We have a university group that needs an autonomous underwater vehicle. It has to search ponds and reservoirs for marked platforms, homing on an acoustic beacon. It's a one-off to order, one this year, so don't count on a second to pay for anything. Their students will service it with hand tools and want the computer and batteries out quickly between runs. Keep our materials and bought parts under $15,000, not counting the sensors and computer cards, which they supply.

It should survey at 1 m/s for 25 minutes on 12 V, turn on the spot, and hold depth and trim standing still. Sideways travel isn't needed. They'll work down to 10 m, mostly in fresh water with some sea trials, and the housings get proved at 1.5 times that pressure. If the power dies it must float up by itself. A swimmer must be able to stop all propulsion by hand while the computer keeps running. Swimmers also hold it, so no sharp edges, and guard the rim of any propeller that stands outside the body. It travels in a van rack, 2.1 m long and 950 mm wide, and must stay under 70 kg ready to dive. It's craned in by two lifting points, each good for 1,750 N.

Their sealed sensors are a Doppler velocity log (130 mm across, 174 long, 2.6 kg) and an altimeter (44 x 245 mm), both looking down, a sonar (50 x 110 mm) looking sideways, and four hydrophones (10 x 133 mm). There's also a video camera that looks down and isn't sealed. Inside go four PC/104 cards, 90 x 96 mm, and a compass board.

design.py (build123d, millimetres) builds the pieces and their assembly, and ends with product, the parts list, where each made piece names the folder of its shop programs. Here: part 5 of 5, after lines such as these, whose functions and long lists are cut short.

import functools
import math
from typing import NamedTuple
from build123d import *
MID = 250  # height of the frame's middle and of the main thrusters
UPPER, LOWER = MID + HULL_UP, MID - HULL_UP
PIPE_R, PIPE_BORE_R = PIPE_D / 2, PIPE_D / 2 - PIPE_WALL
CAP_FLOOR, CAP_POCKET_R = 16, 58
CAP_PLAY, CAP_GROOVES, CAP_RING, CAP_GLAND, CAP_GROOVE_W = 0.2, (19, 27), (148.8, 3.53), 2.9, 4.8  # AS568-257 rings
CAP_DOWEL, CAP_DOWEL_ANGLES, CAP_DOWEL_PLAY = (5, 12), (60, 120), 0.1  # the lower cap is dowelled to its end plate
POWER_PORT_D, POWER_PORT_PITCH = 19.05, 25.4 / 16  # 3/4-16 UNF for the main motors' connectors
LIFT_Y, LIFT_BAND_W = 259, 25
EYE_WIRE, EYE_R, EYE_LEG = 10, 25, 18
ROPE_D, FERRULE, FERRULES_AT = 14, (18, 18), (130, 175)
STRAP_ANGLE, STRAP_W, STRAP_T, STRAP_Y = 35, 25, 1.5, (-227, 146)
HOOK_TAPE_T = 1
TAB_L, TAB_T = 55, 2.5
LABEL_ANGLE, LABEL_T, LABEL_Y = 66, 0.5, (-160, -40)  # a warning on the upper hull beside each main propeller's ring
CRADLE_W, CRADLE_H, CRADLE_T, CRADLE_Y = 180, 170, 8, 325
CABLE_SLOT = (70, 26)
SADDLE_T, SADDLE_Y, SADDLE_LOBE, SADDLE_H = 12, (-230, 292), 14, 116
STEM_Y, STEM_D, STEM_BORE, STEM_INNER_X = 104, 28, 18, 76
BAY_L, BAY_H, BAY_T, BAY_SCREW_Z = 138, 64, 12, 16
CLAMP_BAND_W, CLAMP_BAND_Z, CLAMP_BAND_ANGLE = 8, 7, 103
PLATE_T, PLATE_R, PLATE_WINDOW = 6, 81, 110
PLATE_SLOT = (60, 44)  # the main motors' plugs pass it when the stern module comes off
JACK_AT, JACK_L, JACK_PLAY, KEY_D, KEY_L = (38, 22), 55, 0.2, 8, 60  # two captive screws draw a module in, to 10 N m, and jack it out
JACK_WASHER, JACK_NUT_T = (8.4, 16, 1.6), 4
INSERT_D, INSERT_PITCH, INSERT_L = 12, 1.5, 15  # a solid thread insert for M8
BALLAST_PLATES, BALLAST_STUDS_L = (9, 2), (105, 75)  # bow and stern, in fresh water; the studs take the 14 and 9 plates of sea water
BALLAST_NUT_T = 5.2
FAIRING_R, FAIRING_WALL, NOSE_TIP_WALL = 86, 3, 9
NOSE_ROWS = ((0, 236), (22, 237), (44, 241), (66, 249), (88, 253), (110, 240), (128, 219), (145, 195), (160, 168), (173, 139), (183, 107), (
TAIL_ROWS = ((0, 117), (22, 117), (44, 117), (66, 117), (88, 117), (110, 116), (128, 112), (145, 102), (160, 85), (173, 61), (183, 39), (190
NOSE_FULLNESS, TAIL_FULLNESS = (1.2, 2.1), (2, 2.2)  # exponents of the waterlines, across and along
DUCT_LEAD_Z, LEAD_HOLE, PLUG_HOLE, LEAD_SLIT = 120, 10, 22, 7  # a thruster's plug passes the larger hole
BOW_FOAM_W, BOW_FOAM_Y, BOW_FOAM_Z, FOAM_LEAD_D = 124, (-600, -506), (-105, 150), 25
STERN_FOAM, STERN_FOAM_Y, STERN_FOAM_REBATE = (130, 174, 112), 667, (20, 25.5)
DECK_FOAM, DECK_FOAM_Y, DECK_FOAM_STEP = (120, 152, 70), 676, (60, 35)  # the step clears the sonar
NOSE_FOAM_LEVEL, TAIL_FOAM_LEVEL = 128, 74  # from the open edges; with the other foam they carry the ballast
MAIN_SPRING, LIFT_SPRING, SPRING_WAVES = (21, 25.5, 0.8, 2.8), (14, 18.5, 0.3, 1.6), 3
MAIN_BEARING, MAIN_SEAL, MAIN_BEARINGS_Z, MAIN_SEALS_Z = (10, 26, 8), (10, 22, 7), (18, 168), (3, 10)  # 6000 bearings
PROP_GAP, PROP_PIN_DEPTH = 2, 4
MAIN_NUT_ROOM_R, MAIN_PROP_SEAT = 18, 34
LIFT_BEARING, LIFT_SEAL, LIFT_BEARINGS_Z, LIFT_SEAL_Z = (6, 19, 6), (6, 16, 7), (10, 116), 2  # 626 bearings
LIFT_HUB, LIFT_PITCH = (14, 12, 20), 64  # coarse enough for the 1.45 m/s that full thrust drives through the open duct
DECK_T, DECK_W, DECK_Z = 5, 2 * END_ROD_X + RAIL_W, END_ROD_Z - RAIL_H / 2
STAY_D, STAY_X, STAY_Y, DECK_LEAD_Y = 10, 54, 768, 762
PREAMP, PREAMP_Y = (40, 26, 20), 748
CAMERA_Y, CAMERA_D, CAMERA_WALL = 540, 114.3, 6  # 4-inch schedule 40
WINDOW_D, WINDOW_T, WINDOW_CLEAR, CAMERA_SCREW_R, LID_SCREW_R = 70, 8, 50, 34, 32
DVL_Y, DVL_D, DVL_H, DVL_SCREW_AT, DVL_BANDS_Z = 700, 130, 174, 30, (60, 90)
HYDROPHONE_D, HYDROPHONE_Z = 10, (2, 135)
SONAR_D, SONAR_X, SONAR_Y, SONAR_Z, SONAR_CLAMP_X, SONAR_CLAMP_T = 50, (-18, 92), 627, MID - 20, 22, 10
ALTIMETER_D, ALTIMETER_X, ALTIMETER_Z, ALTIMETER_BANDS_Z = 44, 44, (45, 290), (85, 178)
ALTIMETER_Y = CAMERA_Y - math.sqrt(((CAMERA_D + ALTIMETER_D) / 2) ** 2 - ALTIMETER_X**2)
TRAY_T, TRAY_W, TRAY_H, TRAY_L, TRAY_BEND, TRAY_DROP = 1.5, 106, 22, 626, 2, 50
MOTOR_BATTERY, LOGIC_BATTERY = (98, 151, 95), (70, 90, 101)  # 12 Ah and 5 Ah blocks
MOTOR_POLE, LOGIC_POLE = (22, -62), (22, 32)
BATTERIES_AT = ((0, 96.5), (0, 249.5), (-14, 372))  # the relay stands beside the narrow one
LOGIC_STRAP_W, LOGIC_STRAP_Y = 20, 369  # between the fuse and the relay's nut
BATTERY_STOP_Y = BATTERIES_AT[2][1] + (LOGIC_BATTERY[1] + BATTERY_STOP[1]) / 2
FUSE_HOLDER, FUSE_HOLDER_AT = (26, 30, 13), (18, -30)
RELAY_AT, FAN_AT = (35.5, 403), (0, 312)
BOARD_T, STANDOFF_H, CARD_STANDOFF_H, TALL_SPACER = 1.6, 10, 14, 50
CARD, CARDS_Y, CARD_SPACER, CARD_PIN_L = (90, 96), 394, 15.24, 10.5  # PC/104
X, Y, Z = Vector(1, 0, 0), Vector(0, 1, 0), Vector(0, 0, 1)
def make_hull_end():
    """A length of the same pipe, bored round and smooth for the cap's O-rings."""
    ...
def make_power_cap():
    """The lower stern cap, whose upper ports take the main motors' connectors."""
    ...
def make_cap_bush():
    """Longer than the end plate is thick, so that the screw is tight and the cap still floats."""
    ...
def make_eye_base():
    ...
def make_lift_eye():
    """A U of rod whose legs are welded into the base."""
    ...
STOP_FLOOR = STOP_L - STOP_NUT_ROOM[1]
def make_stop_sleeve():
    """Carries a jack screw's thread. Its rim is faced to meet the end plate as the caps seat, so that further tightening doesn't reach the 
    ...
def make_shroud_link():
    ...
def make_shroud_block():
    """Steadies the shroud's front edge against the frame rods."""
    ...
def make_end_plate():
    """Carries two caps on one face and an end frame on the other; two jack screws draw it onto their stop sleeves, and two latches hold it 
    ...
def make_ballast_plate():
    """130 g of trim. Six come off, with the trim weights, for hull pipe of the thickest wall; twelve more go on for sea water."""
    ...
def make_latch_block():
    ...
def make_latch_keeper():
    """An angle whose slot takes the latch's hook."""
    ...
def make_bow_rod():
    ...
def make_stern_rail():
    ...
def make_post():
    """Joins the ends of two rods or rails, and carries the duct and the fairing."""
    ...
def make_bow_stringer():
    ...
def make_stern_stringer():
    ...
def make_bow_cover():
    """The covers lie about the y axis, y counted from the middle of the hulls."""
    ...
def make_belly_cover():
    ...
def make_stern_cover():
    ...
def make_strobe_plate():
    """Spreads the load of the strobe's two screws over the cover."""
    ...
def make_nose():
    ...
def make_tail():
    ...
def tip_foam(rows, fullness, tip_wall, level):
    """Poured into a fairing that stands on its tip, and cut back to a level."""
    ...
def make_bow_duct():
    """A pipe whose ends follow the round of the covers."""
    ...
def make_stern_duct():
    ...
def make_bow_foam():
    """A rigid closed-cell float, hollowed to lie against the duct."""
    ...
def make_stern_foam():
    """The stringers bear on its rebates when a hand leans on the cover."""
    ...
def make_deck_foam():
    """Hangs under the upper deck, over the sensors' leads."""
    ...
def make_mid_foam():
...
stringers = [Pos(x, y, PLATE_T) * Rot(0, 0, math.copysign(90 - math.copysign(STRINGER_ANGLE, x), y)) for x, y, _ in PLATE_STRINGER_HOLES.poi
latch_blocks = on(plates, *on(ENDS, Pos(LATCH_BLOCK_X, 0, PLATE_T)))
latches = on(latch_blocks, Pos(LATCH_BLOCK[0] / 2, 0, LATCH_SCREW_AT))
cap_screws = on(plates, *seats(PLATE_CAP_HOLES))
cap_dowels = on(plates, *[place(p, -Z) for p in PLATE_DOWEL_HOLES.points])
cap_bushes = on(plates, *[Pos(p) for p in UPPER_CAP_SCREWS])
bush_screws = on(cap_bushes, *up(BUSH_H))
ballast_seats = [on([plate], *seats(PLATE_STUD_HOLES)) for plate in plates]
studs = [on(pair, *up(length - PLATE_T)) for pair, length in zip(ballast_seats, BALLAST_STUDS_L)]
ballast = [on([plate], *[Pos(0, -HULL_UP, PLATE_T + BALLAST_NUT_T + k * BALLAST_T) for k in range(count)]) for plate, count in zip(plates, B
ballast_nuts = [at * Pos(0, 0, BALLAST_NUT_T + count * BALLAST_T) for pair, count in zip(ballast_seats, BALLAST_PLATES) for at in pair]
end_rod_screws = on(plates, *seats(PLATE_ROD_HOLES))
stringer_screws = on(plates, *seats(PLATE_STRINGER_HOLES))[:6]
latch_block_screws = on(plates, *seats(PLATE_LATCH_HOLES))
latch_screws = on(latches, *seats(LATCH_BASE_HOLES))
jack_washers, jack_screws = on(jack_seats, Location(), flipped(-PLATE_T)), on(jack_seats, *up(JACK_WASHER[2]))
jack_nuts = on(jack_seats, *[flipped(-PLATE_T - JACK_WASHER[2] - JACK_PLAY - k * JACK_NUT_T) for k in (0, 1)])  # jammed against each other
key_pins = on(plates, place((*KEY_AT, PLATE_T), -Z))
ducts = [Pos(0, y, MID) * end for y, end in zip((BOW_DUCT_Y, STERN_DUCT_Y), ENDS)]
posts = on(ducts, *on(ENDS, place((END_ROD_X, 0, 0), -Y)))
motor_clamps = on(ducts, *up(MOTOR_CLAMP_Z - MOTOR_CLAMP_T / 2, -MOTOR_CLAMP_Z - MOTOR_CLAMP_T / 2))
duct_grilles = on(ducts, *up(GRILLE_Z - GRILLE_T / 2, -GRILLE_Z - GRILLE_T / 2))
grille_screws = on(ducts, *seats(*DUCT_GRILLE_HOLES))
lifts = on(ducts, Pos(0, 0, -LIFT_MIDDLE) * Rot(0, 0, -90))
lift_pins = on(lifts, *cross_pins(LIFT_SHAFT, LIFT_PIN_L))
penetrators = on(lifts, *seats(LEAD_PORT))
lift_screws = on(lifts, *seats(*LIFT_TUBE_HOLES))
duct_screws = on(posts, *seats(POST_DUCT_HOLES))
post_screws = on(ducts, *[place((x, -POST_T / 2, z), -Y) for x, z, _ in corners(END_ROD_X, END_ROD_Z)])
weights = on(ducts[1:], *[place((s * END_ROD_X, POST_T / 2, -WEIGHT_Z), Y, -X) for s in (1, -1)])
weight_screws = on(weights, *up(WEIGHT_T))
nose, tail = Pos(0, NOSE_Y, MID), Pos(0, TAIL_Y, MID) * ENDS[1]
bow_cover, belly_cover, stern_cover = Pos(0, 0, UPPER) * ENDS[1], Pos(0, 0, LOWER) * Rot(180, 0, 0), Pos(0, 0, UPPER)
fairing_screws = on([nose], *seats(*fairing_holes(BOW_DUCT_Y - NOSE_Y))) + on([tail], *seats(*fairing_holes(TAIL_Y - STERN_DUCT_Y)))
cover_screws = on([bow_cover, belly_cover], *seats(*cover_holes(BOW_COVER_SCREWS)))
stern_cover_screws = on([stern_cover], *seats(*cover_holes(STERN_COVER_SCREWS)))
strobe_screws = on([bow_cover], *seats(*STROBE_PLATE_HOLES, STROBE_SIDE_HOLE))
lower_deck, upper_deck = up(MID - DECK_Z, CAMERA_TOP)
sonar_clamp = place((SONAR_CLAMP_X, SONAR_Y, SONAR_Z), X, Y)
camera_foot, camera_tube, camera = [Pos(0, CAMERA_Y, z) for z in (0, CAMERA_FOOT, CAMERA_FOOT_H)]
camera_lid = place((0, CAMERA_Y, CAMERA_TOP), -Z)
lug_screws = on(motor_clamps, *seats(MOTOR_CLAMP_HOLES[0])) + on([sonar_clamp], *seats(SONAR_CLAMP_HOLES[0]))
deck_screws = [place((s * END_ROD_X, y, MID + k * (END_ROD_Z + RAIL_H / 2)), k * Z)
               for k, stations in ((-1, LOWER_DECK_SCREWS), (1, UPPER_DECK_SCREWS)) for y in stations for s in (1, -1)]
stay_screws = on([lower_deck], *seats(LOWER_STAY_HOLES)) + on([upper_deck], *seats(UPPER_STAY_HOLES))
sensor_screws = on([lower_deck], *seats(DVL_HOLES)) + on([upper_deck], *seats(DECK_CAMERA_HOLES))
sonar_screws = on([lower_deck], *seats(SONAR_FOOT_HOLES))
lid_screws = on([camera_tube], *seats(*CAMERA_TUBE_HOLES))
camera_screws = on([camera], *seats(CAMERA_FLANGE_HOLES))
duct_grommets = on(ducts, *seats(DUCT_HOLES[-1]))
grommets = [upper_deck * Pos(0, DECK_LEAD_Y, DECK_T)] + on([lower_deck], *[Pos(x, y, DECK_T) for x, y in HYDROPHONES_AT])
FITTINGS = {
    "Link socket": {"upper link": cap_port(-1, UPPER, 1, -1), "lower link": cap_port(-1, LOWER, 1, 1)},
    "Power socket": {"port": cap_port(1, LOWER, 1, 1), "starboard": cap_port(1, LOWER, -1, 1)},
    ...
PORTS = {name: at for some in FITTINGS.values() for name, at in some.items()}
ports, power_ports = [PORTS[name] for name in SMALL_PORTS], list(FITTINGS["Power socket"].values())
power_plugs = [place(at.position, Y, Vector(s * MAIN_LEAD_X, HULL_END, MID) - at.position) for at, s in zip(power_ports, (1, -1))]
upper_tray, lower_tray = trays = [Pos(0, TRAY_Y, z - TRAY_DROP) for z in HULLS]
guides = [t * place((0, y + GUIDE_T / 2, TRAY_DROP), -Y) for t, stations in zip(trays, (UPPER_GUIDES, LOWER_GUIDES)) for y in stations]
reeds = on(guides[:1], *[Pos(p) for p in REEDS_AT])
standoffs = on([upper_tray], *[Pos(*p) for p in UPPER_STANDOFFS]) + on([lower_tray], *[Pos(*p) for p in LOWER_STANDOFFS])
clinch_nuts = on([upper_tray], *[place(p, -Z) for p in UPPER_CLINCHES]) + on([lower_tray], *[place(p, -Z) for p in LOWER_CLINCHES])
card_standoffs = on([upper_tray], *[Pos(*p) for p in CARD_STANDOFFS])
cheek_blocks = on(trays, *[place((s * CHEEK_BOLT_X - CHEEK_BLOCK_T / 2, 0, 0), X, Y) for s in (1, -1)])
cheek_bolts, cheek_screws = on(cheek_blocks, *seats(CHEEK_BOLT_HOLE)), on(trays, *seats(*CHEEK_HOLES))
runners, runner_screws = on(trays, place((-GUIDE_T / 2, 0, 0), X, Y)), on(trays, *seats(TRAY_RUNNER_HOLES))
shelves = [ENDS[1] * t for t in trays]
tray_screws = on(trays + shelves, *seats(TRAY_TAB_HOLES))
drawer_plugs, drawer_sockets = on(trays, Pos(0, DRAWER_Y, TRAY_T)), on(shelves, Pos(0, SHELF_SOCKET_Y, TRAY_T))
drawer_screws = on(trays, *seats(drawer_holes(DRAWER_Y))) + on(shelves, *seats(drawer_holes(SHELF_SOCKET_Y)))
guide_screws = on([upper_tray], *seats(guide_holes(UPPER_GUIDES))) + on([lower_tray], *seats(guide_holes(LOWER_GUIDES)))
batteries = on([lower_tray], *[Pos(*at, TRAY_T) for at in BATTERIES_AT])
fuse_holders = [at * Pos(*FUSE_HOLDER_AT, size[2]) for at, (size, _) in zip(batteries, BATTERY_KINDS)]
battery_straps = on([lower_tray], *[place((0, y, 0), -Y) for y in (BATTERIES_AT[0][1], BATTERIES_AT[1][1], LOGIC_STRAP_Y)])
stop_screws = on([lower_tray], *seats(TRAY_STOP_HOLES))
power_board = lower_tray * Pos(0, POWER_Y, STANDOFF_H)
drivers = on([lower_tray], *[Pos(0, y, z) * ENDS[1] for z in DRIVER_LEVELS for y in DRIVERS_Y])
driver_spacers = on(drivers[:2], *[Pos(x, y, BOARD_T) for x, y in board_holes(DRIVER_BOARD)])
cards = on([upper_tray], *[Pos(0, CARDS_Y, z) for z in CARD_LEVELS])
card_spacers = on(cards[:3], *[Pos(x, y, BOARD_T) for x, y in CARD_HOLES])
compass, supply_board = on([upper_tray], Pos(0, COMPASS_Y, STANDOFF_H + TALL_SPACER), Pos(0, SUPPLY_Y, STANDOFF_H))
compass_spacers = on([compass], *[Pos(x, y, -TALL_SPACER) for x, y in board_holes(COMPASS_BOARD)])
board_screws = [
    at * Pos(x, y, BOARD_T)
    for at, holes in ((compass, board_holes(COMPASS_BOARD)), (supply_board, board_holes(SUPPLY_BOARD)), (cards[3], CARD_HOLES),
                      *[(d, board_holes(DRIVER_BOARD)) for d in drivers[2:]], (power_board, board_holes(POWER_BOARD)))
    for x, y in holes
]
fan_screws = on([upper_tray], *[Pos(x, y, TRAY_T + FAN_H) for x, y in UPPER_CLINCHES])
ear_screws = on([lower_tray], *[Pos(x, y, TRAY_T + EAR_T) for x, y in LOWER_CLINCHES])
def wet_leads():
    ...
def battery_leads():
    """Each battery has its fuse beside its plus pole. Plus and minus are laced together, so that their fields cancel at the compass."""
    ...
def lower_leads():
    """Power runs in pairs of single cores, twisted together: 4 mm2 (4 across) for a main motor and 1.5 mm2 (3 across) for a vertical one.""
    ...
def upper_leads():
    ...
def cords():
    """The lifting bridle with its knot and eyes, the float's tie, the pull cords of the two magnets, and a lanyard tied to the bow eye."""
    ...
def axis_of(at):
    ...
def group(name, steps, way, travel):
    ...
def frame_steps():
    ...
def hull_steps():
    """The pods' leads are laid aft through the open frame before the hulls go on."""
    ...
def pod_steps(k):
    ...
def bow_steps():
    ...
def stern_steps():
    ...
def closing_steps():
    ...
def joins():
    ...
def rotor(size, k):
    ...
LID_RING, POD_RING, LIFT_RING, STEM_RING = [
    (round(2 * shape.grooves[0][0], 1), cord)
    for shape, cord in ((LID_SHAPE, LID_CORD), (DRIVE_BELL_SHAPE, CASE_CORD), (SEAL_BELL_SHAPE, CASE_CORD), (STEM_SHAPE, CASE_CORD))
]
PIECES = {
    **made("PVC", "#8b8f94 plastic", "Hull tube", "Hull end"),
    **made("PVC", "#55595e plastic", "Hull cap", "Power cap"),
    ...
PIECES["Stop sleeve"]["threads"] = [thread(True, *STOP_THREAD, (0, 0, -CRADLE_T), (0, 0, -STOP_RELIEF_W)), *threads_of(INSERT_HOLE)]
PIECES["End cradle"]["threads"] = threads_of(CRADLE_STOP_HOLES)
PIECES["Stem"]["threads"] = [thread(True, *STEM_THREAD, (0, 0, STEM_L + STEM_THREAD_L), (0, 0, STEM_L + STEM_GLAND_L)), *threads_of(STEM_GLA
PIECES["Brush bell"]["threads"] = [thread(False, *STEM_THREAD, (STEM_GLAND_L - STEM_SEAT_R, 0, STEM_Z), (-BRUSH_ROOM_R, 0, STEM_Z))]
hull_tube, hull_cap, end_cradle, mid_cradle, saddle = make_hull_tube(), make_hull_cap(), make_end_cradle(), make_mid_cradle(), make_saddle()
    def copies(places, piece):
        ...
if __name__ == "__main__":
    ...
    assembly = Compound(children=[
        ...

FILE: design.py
        *copies(on(stem_clamps, *up(CLAMP_BAND_Z)), make_clamp_band()),  # Clamp band
        *copies(links, make_shroud_link()),  # Shroud link
        *copies(shroud_blocks, make_shroud_block()),  # Shroud block
        *copies(block_screws, cap_screw(4, 16)),  # Block screw
        *copies(keepers, make_latch_keeper()),  # Latch keeper
        *copies(keeper_screws, cap_screw(4, 10)),  # Keeper screw
        *copies(stop_sleeves, make_stop_sleeve()),  # Stop sleeve
        *copies(on(stop_sleeves, *up(STOP_FLOOR - INSERT_L)), sleeve(8, INSERT_D, INSERT_L)),  # Jack insert
        *copies([place((0, 0, z), Y) for z in HULLS], hull_tube),  # Hull tube
        *copies(hull_ends, make_hull_end()),  # Hull end
        *copies(hull_bands, make_hull_band()),  # Hull band
        *copies(eye_bases, make_eye_base()),  # Eye base
        *copies(on(eye_bases, *up(1)), make_lift_eye()),  # Lift eye
        *copies([place((0, s * LIFT_Y, UPPER), -Y) for s in (-1, 1)], make_lift_band()),  # Lift band
        *copies(snap_hooks, make_snap_hook()),  # Snap hook
        *copies(ferrules, sleeve(ROPE_D + 0.2, *FERRULE)),  # Rope ferrule
        *copies(warning_labels, tape(PIPE_R, LABEL_T, LABEL_Y)),  # Warning label
        *copies(straps, tape(PIPE_R, HOOK_TAPE_T)),  # Hook tape
        *copies(straps, tape(PIPE_R + HOOK_TAPE_T, STRAP_T)),  # Switch strap
        *copies(straps, make_switch_magnet()),  # Switch magnet
        *copies(straps, tape(STRAP_TOP, TAB_T, (STRAP_Y[0], STRAP_Y[0] + TAB_L))),  # Strap tab
        straps[0] * make_float(),  # Float-1
        straps[0] * make_strap_buckle(),  # Strap buckle-1
        *copies(pods, make_magnet_tube()),  # Magnet tube
        *copies(pods, make_drive_bell()),  # Drive bell
        *copies(pods, make_brush_bell()),  # Brush bell
        *copies(pods, make_pod_nose()),  # Pod nose
        *copies(pods, make_pod_foam()),  # Pod foam
        *copies(pod_nose_screws, button_screw(4, 12)),  # Pod nose screw
        *copies(pods, make_main_field()),  # Main field
        *copies(main_rotors, armature(MAIN_MOTOR)),  # Main armature
        *copies(main_rotors, make_main_shaft()),  # Main shaft
        *copies(main_pins, dowel(MAIN_SHAFT.pin, MAIN_PIN_L)),  # Main pin
        *copies(on(pods, *up(*MAIN_BEARINGS_Z)), inner_ring(*MAIN_BEARING)),  # Main inner ring
        *copies(on(pods, *up(*MAIN_BEARINGS_Z)), outer_ring(*MAIN_BEARING)),  # Main outer ring
        *copies(on(pods, *up(MAIN_SEAT_ENDS[1])), wave_spring(*MAIN_SPRING)),  # Main spring
        *copies(on(pods, *up(*MAIN_SEALS_Z)), lip_seal(*MAIN_SEAL)),  # Main seal
        *copies(on(pods, *up(DRIVE_BELL_SHAPE.grooves[0][1], BRUSH_BELL_SHAPE.grooves[0][1])), o_ring(*POD_RING)),  # Pod O-ring
        *copies(tie_washers, sleeve(5.7, 10, 1)),  # Tie washer
        *copies(tie_screws, cap_screw(5, 120)),  # Tie screw
        *copies(stems, make_stem()),  # Stem
        *copies(on(stems, *up(STEM_SHAPE.grooves[0][1])), o_ring(*STEM_RING)),  # Stem O-ring
        *copies(stem_glands, make_stem_gland()),  # Stem gland
        *copies(on(stem_glands, *up(PORT_GLAND / 2)), o_ring(*STEM_GLAND_RING)),  # Stem gland O-ring
        *copies(on(main_rotors, flipped(-PROP_GAP)), make_main_propeller()),  # Main propeller
        *copies(on(main_rotors, flipped(-PROP_GAP - MAIN_PROP_SEAT)), sleeve(8.4, 16, 1.6)),  # Main washer
        *copies(on(main_rotors, flipped(-PROP_GAP - MAIN_PROP_SEAT - 1.6)), lock_nut(8, 13, 6.8, 9.2)),  # Main nut
        pods[0] * make_shroud(),  # Shroud-1
        pods[1] * make_starboard_shroud(),  # Starboard shroud-1
        *copies(pods, make_shroud_band()),  # Shroud band
        *copies(pods, make_shroud_collar()),  # Shroud collar
        *copies(struts, make_strut()),  # Strut
        *copies(collar_screws, set_screw(4, 5)),  # Collar set screw
        *copies(shroud_screws, button_screw(5, 12)),  # Shroud screw
        *copies(plates, make_end_plate()),  # End plate
        *copies(key_pins, dowel(KEY_D, KEY_L)),  # Key pin
        *copies(jack_screws, hex_screw(8, JACK_L, 13, 5.3)),  # Jack screw
        *copies(jack_washers, sleeve(*JACK_WASHER)),  # Jack washer
        *copies(jack_nuts, hex_nut(8, 13, JACK_NUT_T)),  # Jack nut
        *copies(caps[:3], hull_cap),  # Hull cap
        caps[3] * make_power_cap(),  # Power cap-1
        *copies(on(caps, *up(*CAP_GROOVES)), o_ring(*CAP_RING)),  # Cap O-ring
        *copies(cap_screws, cap_screw(5, 16)),  # Cap screw
        *copies(cap_dowels, dowel(*CAP_DOWEL)),  # Cap dowel
        *copies(cap_bushes, make_cap_bush()),  # Cap bush
        *copies(bush_screws, cap_screw(5, 20)),  # Bush screw
        *copies(studs[0], stud(6, BALLAST_STUDS_L[0])),  # Bow stud
        *copies(studs[1], stud(6, BALLAST_STUDS_L[1])),  # Stern stud
        *copies(ballast_seats[0] + ballast_seats[1], hex_nut(6, 10, BALLAST_NUT_T)),  # Stud nut
        *copies(ballast[0] + ballast[1], make_ballast_plate()),  # Ballast plate
        *copies(ballast_nuts, lock_nut(6, 10, 5.2, 7)),  # Ballast nut
        *copies(FITTINGS["Link socket"].values(), make_bulkhead_socket()),  # Link socket
        *copies(FITTINGS["Link socket"].values(), cable_plug(12)),  # Link plug
        *copies(power_ports, make_power_socket()),  # Power socket
        *copies(power_plugs, make_power_plug()),  # Power plug
        *copies(on(power_ports, *up(PORT_GLAND / 2)), o_ring(*POWER_RING)),  # Power O-ring
        *copies(on(power_ports, flipped(-CAP_FLOOR)), hex_nut(POWER_PORT_D, 28.6, POWER_NUT_T)),  # Power nut
        *copies(FITTINGS["Thruster socket"].values(), make_bulkhead_socket()),  # Thruster socket
        *copies(FITTINGS["Thruster socket"].values(), cable_plug(10)),  # Thruster plug
        PORTS["tether"] * make_bulkhead_socket(),  # Tether socket-1
        PORTS["tether"] * cable_plug(8),  # Dummy plug-1
        *copies(FITTINGS["Bulkhead socket"].values(), make_bulkhead_socket()),  # Bulkhead socket
        *copies(FITTINGS["Bulkhead socket"].values(), cable_plug(11)),  # Cable plug
        *copies(FITTINGS["Vent plug"].values(), make_vent_plug()),  # Vent plug
        PORTS["relief"] * make_relief_valve(),  # Relief valve-1
        PORTS["switch"] * make_main_switch(),  # Main switch-1
        PORTS["pressure"] * make_pressure_sensor(),  # Pressure sensor-1
        *copies(on(ports, *up(PORT_GLAND / 2)), o_ring(*PORT_RING)),  # Port O-ring
        *copies(on(ports, flipped(-CAP_FLOOR)), make_port_nut()),  # Port nut
        *copies(latch_blocks, make_latch_block()),  # Latch block
        *copies(latch_block_screws, cap_screw(5, 16)),  # Latch block screw
        *copies(latches, make_draw_latch()),  # Draw latch
        *copies(latch_screws, button_screw(4, 10)),  # Latch screw
        *copies(on(plates[:1], *end_rods), make_bow_rod()),  # Bow rod
        *copies(on(plates[1:], *end_rods), make_stern_rail()),  # Stern rail
        *copies(end_rod_screws, sunk_screw(5, 20)),  # End rod screw
        *copies(on(plates[:1], *stringers), make_bow_stringer()),  # Bow stringer
        *copies(on(plates[1:], *stringers[:2]), make_stern_stringer()),  # Stern stringer
        *copies(stringer_screws, sunk_screw(5, 20)),  # Stringer screw
        *copies(posts, make_post()),  # Post
        *copies(post_screws, cap_screw(5, 25)),  # Post screw
        ducts[0] * make_bow_duct(),  # Bow duct-1
        ducts[1] * make_stern_duct(),  # Stern duct-1
        *copies(duct_screws, sunk_screw(4, 35)),  # Duct screw
        *copies(duct_grilles, make_duct_grille()),  # Duct grille
        *copies(grille_screws, sunk_screw(4, 12)),  # Grille screw
        *copies(motor_clamps, make_motor_clamp()),  # Motor clamp
        *copies(lug_screws, cap_screw(4, 16)),  # Lug screw
        *copies(lifts, make_lift_tube()),  # Lift tube
        *copies(lifts, make_seal_bell()),  # Seal bell
        *copies(lifts, make_lead_bell()),  # Lead bell
        *copies(lift_screws, button_screw(3, 10)),  # Lift screw
        *copies(on(lifts, *up(SEAL_BELL_SHAPE.grooves[0][1], LEAD_BELL_SHAPE.grooves[0][1])), o_ring(*LIFT_RING)),  # Lift O-ring

        *copies(penetrators, make_penetrator()),  # Penetrator
        *copies(on(penetrators, *up(PORT_GLAND / 2)), o_ring(*GLAND_RING)),  # Gland O-ring
        *copies(lifts, motor_field(LIFT_MOTOR)),  # Lift field
        *copies(lifts, armature(LIFT_MOTOR)),  # Lift armature
        *copies(lifts, make_lift_shaft()),  # Lift shaft
        *copies(lift_pins, dowel(LIFT_SHAFT.pin, LIFT_PIN_L)),  # Lift pin
        *copies(on(lifts, *up(*LIFT_BEARINGS_Z)), inner_ring(*LIFT_BEARING)),  # Lift inner ring
        *copies(on(lifts, *up(*LIFT_BEARINGS_Z)), outer_ring(*LIFT_BEARING)),  # Lift outer ring
        *copies(on(lifts, *up(LIFT_SEAT_ENDS[1])), wave_spring(*LIFT_SPRING)),  # Lift spring
        *copies(on(lifts, *up(LIFT_SEAL_Z)), lip_seal(*LIFT_SEAL)),  # Lift seal
        *copies(on(lifts, flipped(-PROP_GAP)), make_lift_propeller()),  # Lift propeller
        *copies(on(lifts, flipped(-PROP_GAP - LIFT_HUB[2])), sleeve(5.3, 10, 1)),  # Lift washer
        *copies(on(lifts, flipped(-PROP_GAP - LIFT_HUB[2] - 1)), lock_nut(5, 8, 4.7, 6.2)),  # Lift nut
        *copies(weights, make_trim_weight()),  # Trim weight
        *copies(weight_screws, cap_screw(5, 25)),  # Weight screw
        nose * make_nose(),  # Nose-1
        tail * make_tail(),  # Tail-1
        nose * tip_foam(NOSE_ROWS, NOSE_FULLNESS, NOSE_TIP_WALL, NOSE_FOAM_LEVEL),  # Nose foam-1
        tail * tip_foam(TAIL_ROWS, TAIL_FULLNESS, FAIRING_WALL, TAIL_FOAM_LEVEL),  # Tail foam-1
        *copies(fairing_screws, button_screw(4, 10)),  # Fairing screw
        bow_cover * make_bow_cover(),  # Bow cover-1
        belly_cover * make_belly_cover(),  # Belly cover-1
        stern_cover * make_stern_cover(),  # Stern cover-1
        *copies(cover_screws, button_screw(4, 12)),  # Cover screw
        *copies(stern_cover_screws, button_screw(4, 12)),  # Stern cover screw
        bow_cover * make_strobe(),  # Strobe-1
        bow_cover * make_strobe_plate(),  # Strobe plate-1
        *copies(strobe_screws, button_screw(3, 10)),  # Strobe screw
        across(BOW_FOAM_Y[1]) * make_bow_foam(),  # Bow foam-1
        Pos(0, STERN_FOAM_Y, MID + DECK_Z) * make_stern_foam(),  # Stern foam-1
        upper_deck * Pos(0, DECK_FOAM_Y) * make_deck_foam(),  # Deck foam-1
        Pos(0, (SADDLE_Y[0] + STEM_Y - BAY_L / 2 - CRADLE_T) / 2, MID) * make_mid_foam(),  # Mid foam-1
        lower_deck * make_lower_deck(),  # Lower deck-1
        upper_deck * make_upper_deck(),  # Upper deck-1
        *copies(grommets, grommet(LEAD_HOLE, 2)),  # Grommet
        *copies(duct_grommets, grommet(PLUG_HOLE, 1.2)),  # Duct grommet
        *copies([mid_cradles[1], end_cradles[1]], edge_strip(CABLE_SLOT, CRADLE_T)),  # Edge strip
        plates[1] * edge_strip(PLATE_SLOT, PLATE_T),  # Plate strip-1
        *copies(deck_screws, cap_screw(4, 20)),  # Deck screw
        *copies([lower_deck * Pos(s * STAY_X, STAY_Y, DECK_T) for s in (1, -1)], make_deck_stay()),  # Deck stay
        *copies(stay_screws, cap_screw(4, 16)),  # Stay screw
        *copies(sensor_screws, cap_screw(5, 16)),  # Sensor screw
        lower_deck * Pos(0, DVL_Y) * make_velocity_log(),  # Velocity log-1
        *copies([Pos(x, y, HYDROPHONE_Z[0]) for x, y in HYDROPHONES_AT], probe(HYDROPHONE_D, HYDROPHONE_Z[1] - HYDROPHONE_Z[0], 5, 6)),  # Hydrophone
        *copies([Pos(0, DVL_Y, z) for z in DVL_BANDS_Z], make_log_band()),  # Log band
        lower_deck * Pos(0, PREAMP_Y, DECK_T) * block(*PREAMP),  # Hydrophone amplifier-1
        sonar_clamp * make_sonar_clamp(),  # Sonar clamp-1
        *copies(sonar_screws, sunk_screw(4, 12)),  # Sonar screw
        place((SONAR_X[1], SONAR_Y, SONAR_Z), -X, Y) * make_sonar(),  # Sonar-1
        place((SONAR_X[1], SONAR_Y, SONAR_Z), X, Y) * disc(*SONAR_FACE),  # Sonar face-1
        camera_foot * make_camera_foot(),  # Camera foot-1
        camera_foot * Pos(0, 0, WINDOW_SEAT - WINDOW_T) * disc(WINDOW_D, WINDOW_T),  # Camera window-1
        camera * make_camera(),  # Camera-1
        *copies(camera_screws, cap_screw(4, 12)),  # Camera screw
        camera_tube * make_camera_tube(),  # Camera tube-1
        camera_lid * make_camera_lid(),  # Camera lid-1
        camera_lid * Pos(0, 0, LID_SHAPE.grooves[0][1]) * o_ring(*LID_RING),  # Lid O-ring-1
        *copies(lid_screws, button_screw(4, 16)),  # Lid screw
        Pos(ALTIMETER_X, ALTIMETER_Y, ALTIMETER_Z[0]) * probe(ALTIMETER_D, ALTIMETER_Z[1] - ALTIMETER_Z[0], 12, 8),  # Altimeter-1
        *copies([Pos(0, CAMERA_Y, z) for z in ALTIMETER_BANDS_Z], make_altimeter_band()),  # Altimeter band
        upper_tray * make_computer_tray(),  # Computer tray-1
        lower_tray * make_battery_tray(),  # Battery tray-1
        *copies(tray_screws, cap_screw(4, 12)),  # Tray screw
        *copies(cheek_blocks, make_cheek_block()),  # Cheek block
        *copies(cheek_bolts, cap_screw(5, 25)),  # Cheek bolt
        *copies(cheek_screws, cap_screw(5, 12)),  # Cheek screw
        *copies(runners, make_tray_runner()),  # Tray runner
        *copies(runner_screws, cap_screw(4, 12)),  # Runner screw
        *copies(shelves, make_socket_shelf()),  # Socket shelf
        *copies(drawer_plugs, drawer_half(Mode.ADD)),  # Drawer plug
        *copies(drawer_sockets, drawer_half(Mode.SUBTRACT)),  # Drawer socket
        *copies(drawer_screws, cap_screw(4, 10)),  # Drawer screw
        *copies(guides, make_tray_guide()),  # Tray guide
        *copies(guide_screws, cap_screw(4, 12)),  # Guide screw
        *copies(standoffs, sleeve(3, STANDOFF_HOLE, STANDOFF_H)),  # Standoff
        *copies(card_standoffs, sleeve(3, STANDOFF_HOLE, CARD_STANDOFF_H)),  # Card standoff
        *copies(clinch_nuts, make_clinch_nut()),  # Clinch nut
        batteries[2] * lead_acid_block(LOGIC_BATTERY, LOGIC_POLE),  # Logic battery-1
        *copies(batteries[:2], lead_acid_block(MOTOR_BATTERY, MOTOR_POLE)),  # Motor battery
        battery_straps[2] * battery_strap(LOGIC_BATTERY, BATTERIES_AT[2][0], LOGIC_STRAP_W),  # Short battery strap-1
        *copies(battery_straps[:2], battery_strap(MOTOR_BATTERY)),  # Battery strap
        fuse_holders[2] * block(*FUSE_HOLDER),  # Logic fuse-1
        *copies(fuse_holders[:2], block(*FUSE_HOLDER)),  # Motor fuse
        lower_tray * Pos(0, BATTERY_STOP_Y, TRAY_T) * make_battery_stop(),  # Battery stop-1
        *copies(stop_screws, cap_screw(4, 8)),  # Stop screw
        power_board * make_power_board(),  # Power board-1
        lower_tray * Pos(*RELAY_AT, TRAY_T) * ENDS[1] * make_relay(),  # Relay-1
        *copies(ear_screws, cap_screw(4, 8)),  # Ear screw
        *copies(drivers, make_driver_board()),  # Driver board
        *copies(driver_spacers, hex_spacer(TALL_SPACER)),  # Driver spacer
        supply_board * make_supply_board(),  # Supply board-1
        compass * make_compass(),  # Compass-1
        *copies(compass_spacers, hex_spacer(TALL_SPACER)),  # Compass spacer
        cards[0] * card((-8, 0, 28, 28, 4), (-30, 20, 12, 18, 3), (-30, -20, 12, 18, 3), pins=CARD_PIN_L),  # Sonar card-1
        cards[1] * card((-22, 16, 24, 24, 4), (-22, -16, 24, 24, 4), (12, 0, 12, 40, 3)),  # Serial card-1
        cards[2] * card((-6, 6, 30, 30, 4), (-30, -24, 14, 12, 8)),  # Frame grabber-1
        cards[3] * card((-12, 12, 40, 40, 12), (-6, -26, 44, 14, 4)),  # Processor card-1
        *copies(card_spacers, hex_spacer(CARD_SPACER)),  # Card spacer
        *copies(board_screws, cap_screw(3, 6)),  # Board screw
        upper_tray * Pos(*FAN_AT, TRAY_T) * ENDS[1] * make_fan(),  # Fan-1
        *copies(fan_screws, cap_screw(4, 20)),  # Fan screw
        *copies(reeds, make_reed_switch()),  # Reed switch
    ])

    AXES = [("port", "Main", 0, pods[0]), ("starboard", "Main", 1, pods[1]), ("bow", "Lift", 0, lifts[0]), ("stern", "Lift", 1, lifts[1])]
    RATINGS = {"Main": {"rated": 1.3, "peak": 2, "speed": 1200 * 6}, "Lift": {"rated": 0.15, "peak": 0.4, "speed": 2500 * 6}}
    product = {
        "name": "ORCA-V autonomous underwater vehicle",
        "yearly": 1,
        "pieces": PIECES,
        "bodies": {"frame": ["End cradle-1"], **{f"{name} rotor": rotor(size, k) for name, size, k, _ in AXES}},
        "joins": joins(),  # screws in metal and the stems' threads go in with thread locker
        "joints": [{"name": f"{name} thruster", "type": "hinge", "on": "frame", "moves": f"{name} rotor", "at": list(at.position), "axis": list(axis_of(at))}
                   for name, _, _, at in AXES],
        "drives": [{"joint": f"{name} thruster", "by": [f"{size} field-{k + 1}", f"{size} armature-{k + 1}"], **RATINGS[size], "brake": False}
                   for name, size, k, _ in AXES],
        "balances": True,  # it swims: ballasted to 1 per cent light, with the centre of buoyancy 23 mm above the centre of mass
        # Rails
        #   Motor 12 V, 76 A with all four at full thrust: two motor batteries, each through its 40 A fuse and 6 mm2 cores > 80 A relay > power board
        #     > 30 A fuses and 4 mm2 cores to the main drivers, 10 A fuses and 1.5 mm2 cores to the vertical ones, 1 kilohm to the controller's voltmeter
        #   The power board first charges the drivers' 7.5 mF through 5 ohms, and closes the relay after 0.1 s, at 90 per cent: the contacts make under 60 A
        #   Electronics 12 V, 2.5 A: logic battery > its 5 A fuse > main switch > yellow link cable > supply board, which also feeds the sensors,
        #     the fan and the stop loop; the strobe has its own cell
        #   The supply board cuts that battery off at 10.6 V, after about 1.2 h, and takes it again at 12.2 V; the relay then drops, and the vehicle floats up
        #   Logic 5 V, 3 A: the supply board's converter > card stack, compass, pressure sensor and motor controller
        #   A survey at 1 m/s takes 10.5 A a main motor and 25 A in all, at which the pack gives 13 Ah, or 0.52 h; at top speed it lasts 0.25 h
        #   The controller stops the motors at 10.5 V, before a cell reverses and gasses; the relay is sealed, and the battery hull has a relief valve
        #   The batteries are charged with the bow module jacked and drawn out, so that no gas collects; the drawer connectors part by themselves
        # Motors
        #   Port and starboard, 21 A at the top speed of 1.4 m/s and 30 A at standstill: drivers 4 and 3 > drawer connector > power sockets
        #     > glands and stems > brushes, in 4 mm2 all the way
        #   Bow and stern, 2 A to hold depth and 8 A at full thrust: drivers 1 and 2 > (the stern's by the drawer connector) thruster sockets
        #     > 1 mm2 wet cable > glands > brushes
        #   Each driver has its own three cores in the link: PWM, direction, and the current in its shunt. The controller ramps the PWM, holds that
        #     current to 30 A (8 A on a vertical motor, which its grilles would load further), and folds it back to the rated 20 A (5 A) when its sum of I2t shows 30 s of full thrust
        # Stop
        #   The kill magnet closes reed switch 1, which feeds the precharge and the relay's coil, and 0.3 s later enables the buffer of the drivers' inputs.
        #     Without it the relay drops, and every bridge shorts its motor even if the relay has welded, whatever the controller does
        #   Reed switch 2 is the controller's start input; the compass is calibrated as it runs, with that magnet off and the kill magnet on
        # Sensors and data
        #   Camera > frame grabber; velocity log, sonar, altimeter, compass, pressure sensor and motor controller > serial card;
        #     hydrophones > amplifier > sonar card. The stern's sensors come in through the upper drawer connector
        #   Tether socket > processor card's Ethernet, to load a mission or watch a run with the hulls shut; a dummy plug closes it for a free run
        "cables": wet_leads() + battery_leads() + lower_leads() + upper_leads() + cords(),
        "order": [*frame_steps(), *pod_steps(0), *pod_steps(1), *hull_steps(), *group("bow module", bow_steps(), -Y, 720),
                  *group("stern module", stern_steps(), Y, 80), *closing_steps()],
        "show": [
            {"move": {"bow thruster": 1080, "stern thruster": 1080}, "seconds": 1.2, "steady": True},
            {"move": {"port thruster": 1080, "starboard thruster": 1080, "bow thruster": 2160, "stern thruster": 2160}, "seconds": 2, "steady": True},
            {"move": {"port thruster": 1800, "starboard thruster": 360, "bow thruster": 2880, "stern thruster": 2880}, "seconds": 1.5, "steady": True},
            {"move": {"port thruster": 2160, "starboard thruster": 720, "bow thruster": 1800, "stern thruster": 1800}, "seconds": 1.3, "steady": True},
        ],
        "spec": {
            "size": [845, 1830, None],
            "grams": 54000,
            "volts": 12,
            "ip": 68,
            "run_hours": 0.42,
            "loads": [
                *[{"on": f"Main propeller-{n}", "newtons": 120, "way": [0, -1, 0]} for n in (1, 2)],
                *[{"on": f"Lift propeller-{n}", "newtons": 40, "way": [0, 0, -1]} for n in (1, 2)],
                *[{"on": f"Lift eye-{n}", "newtons": 1750, "way": [0, 0, 1], "at": list(c + Z * EYE_R)} for n, c in enumerate(eye_centres, 1)],
            ],
        },
    }
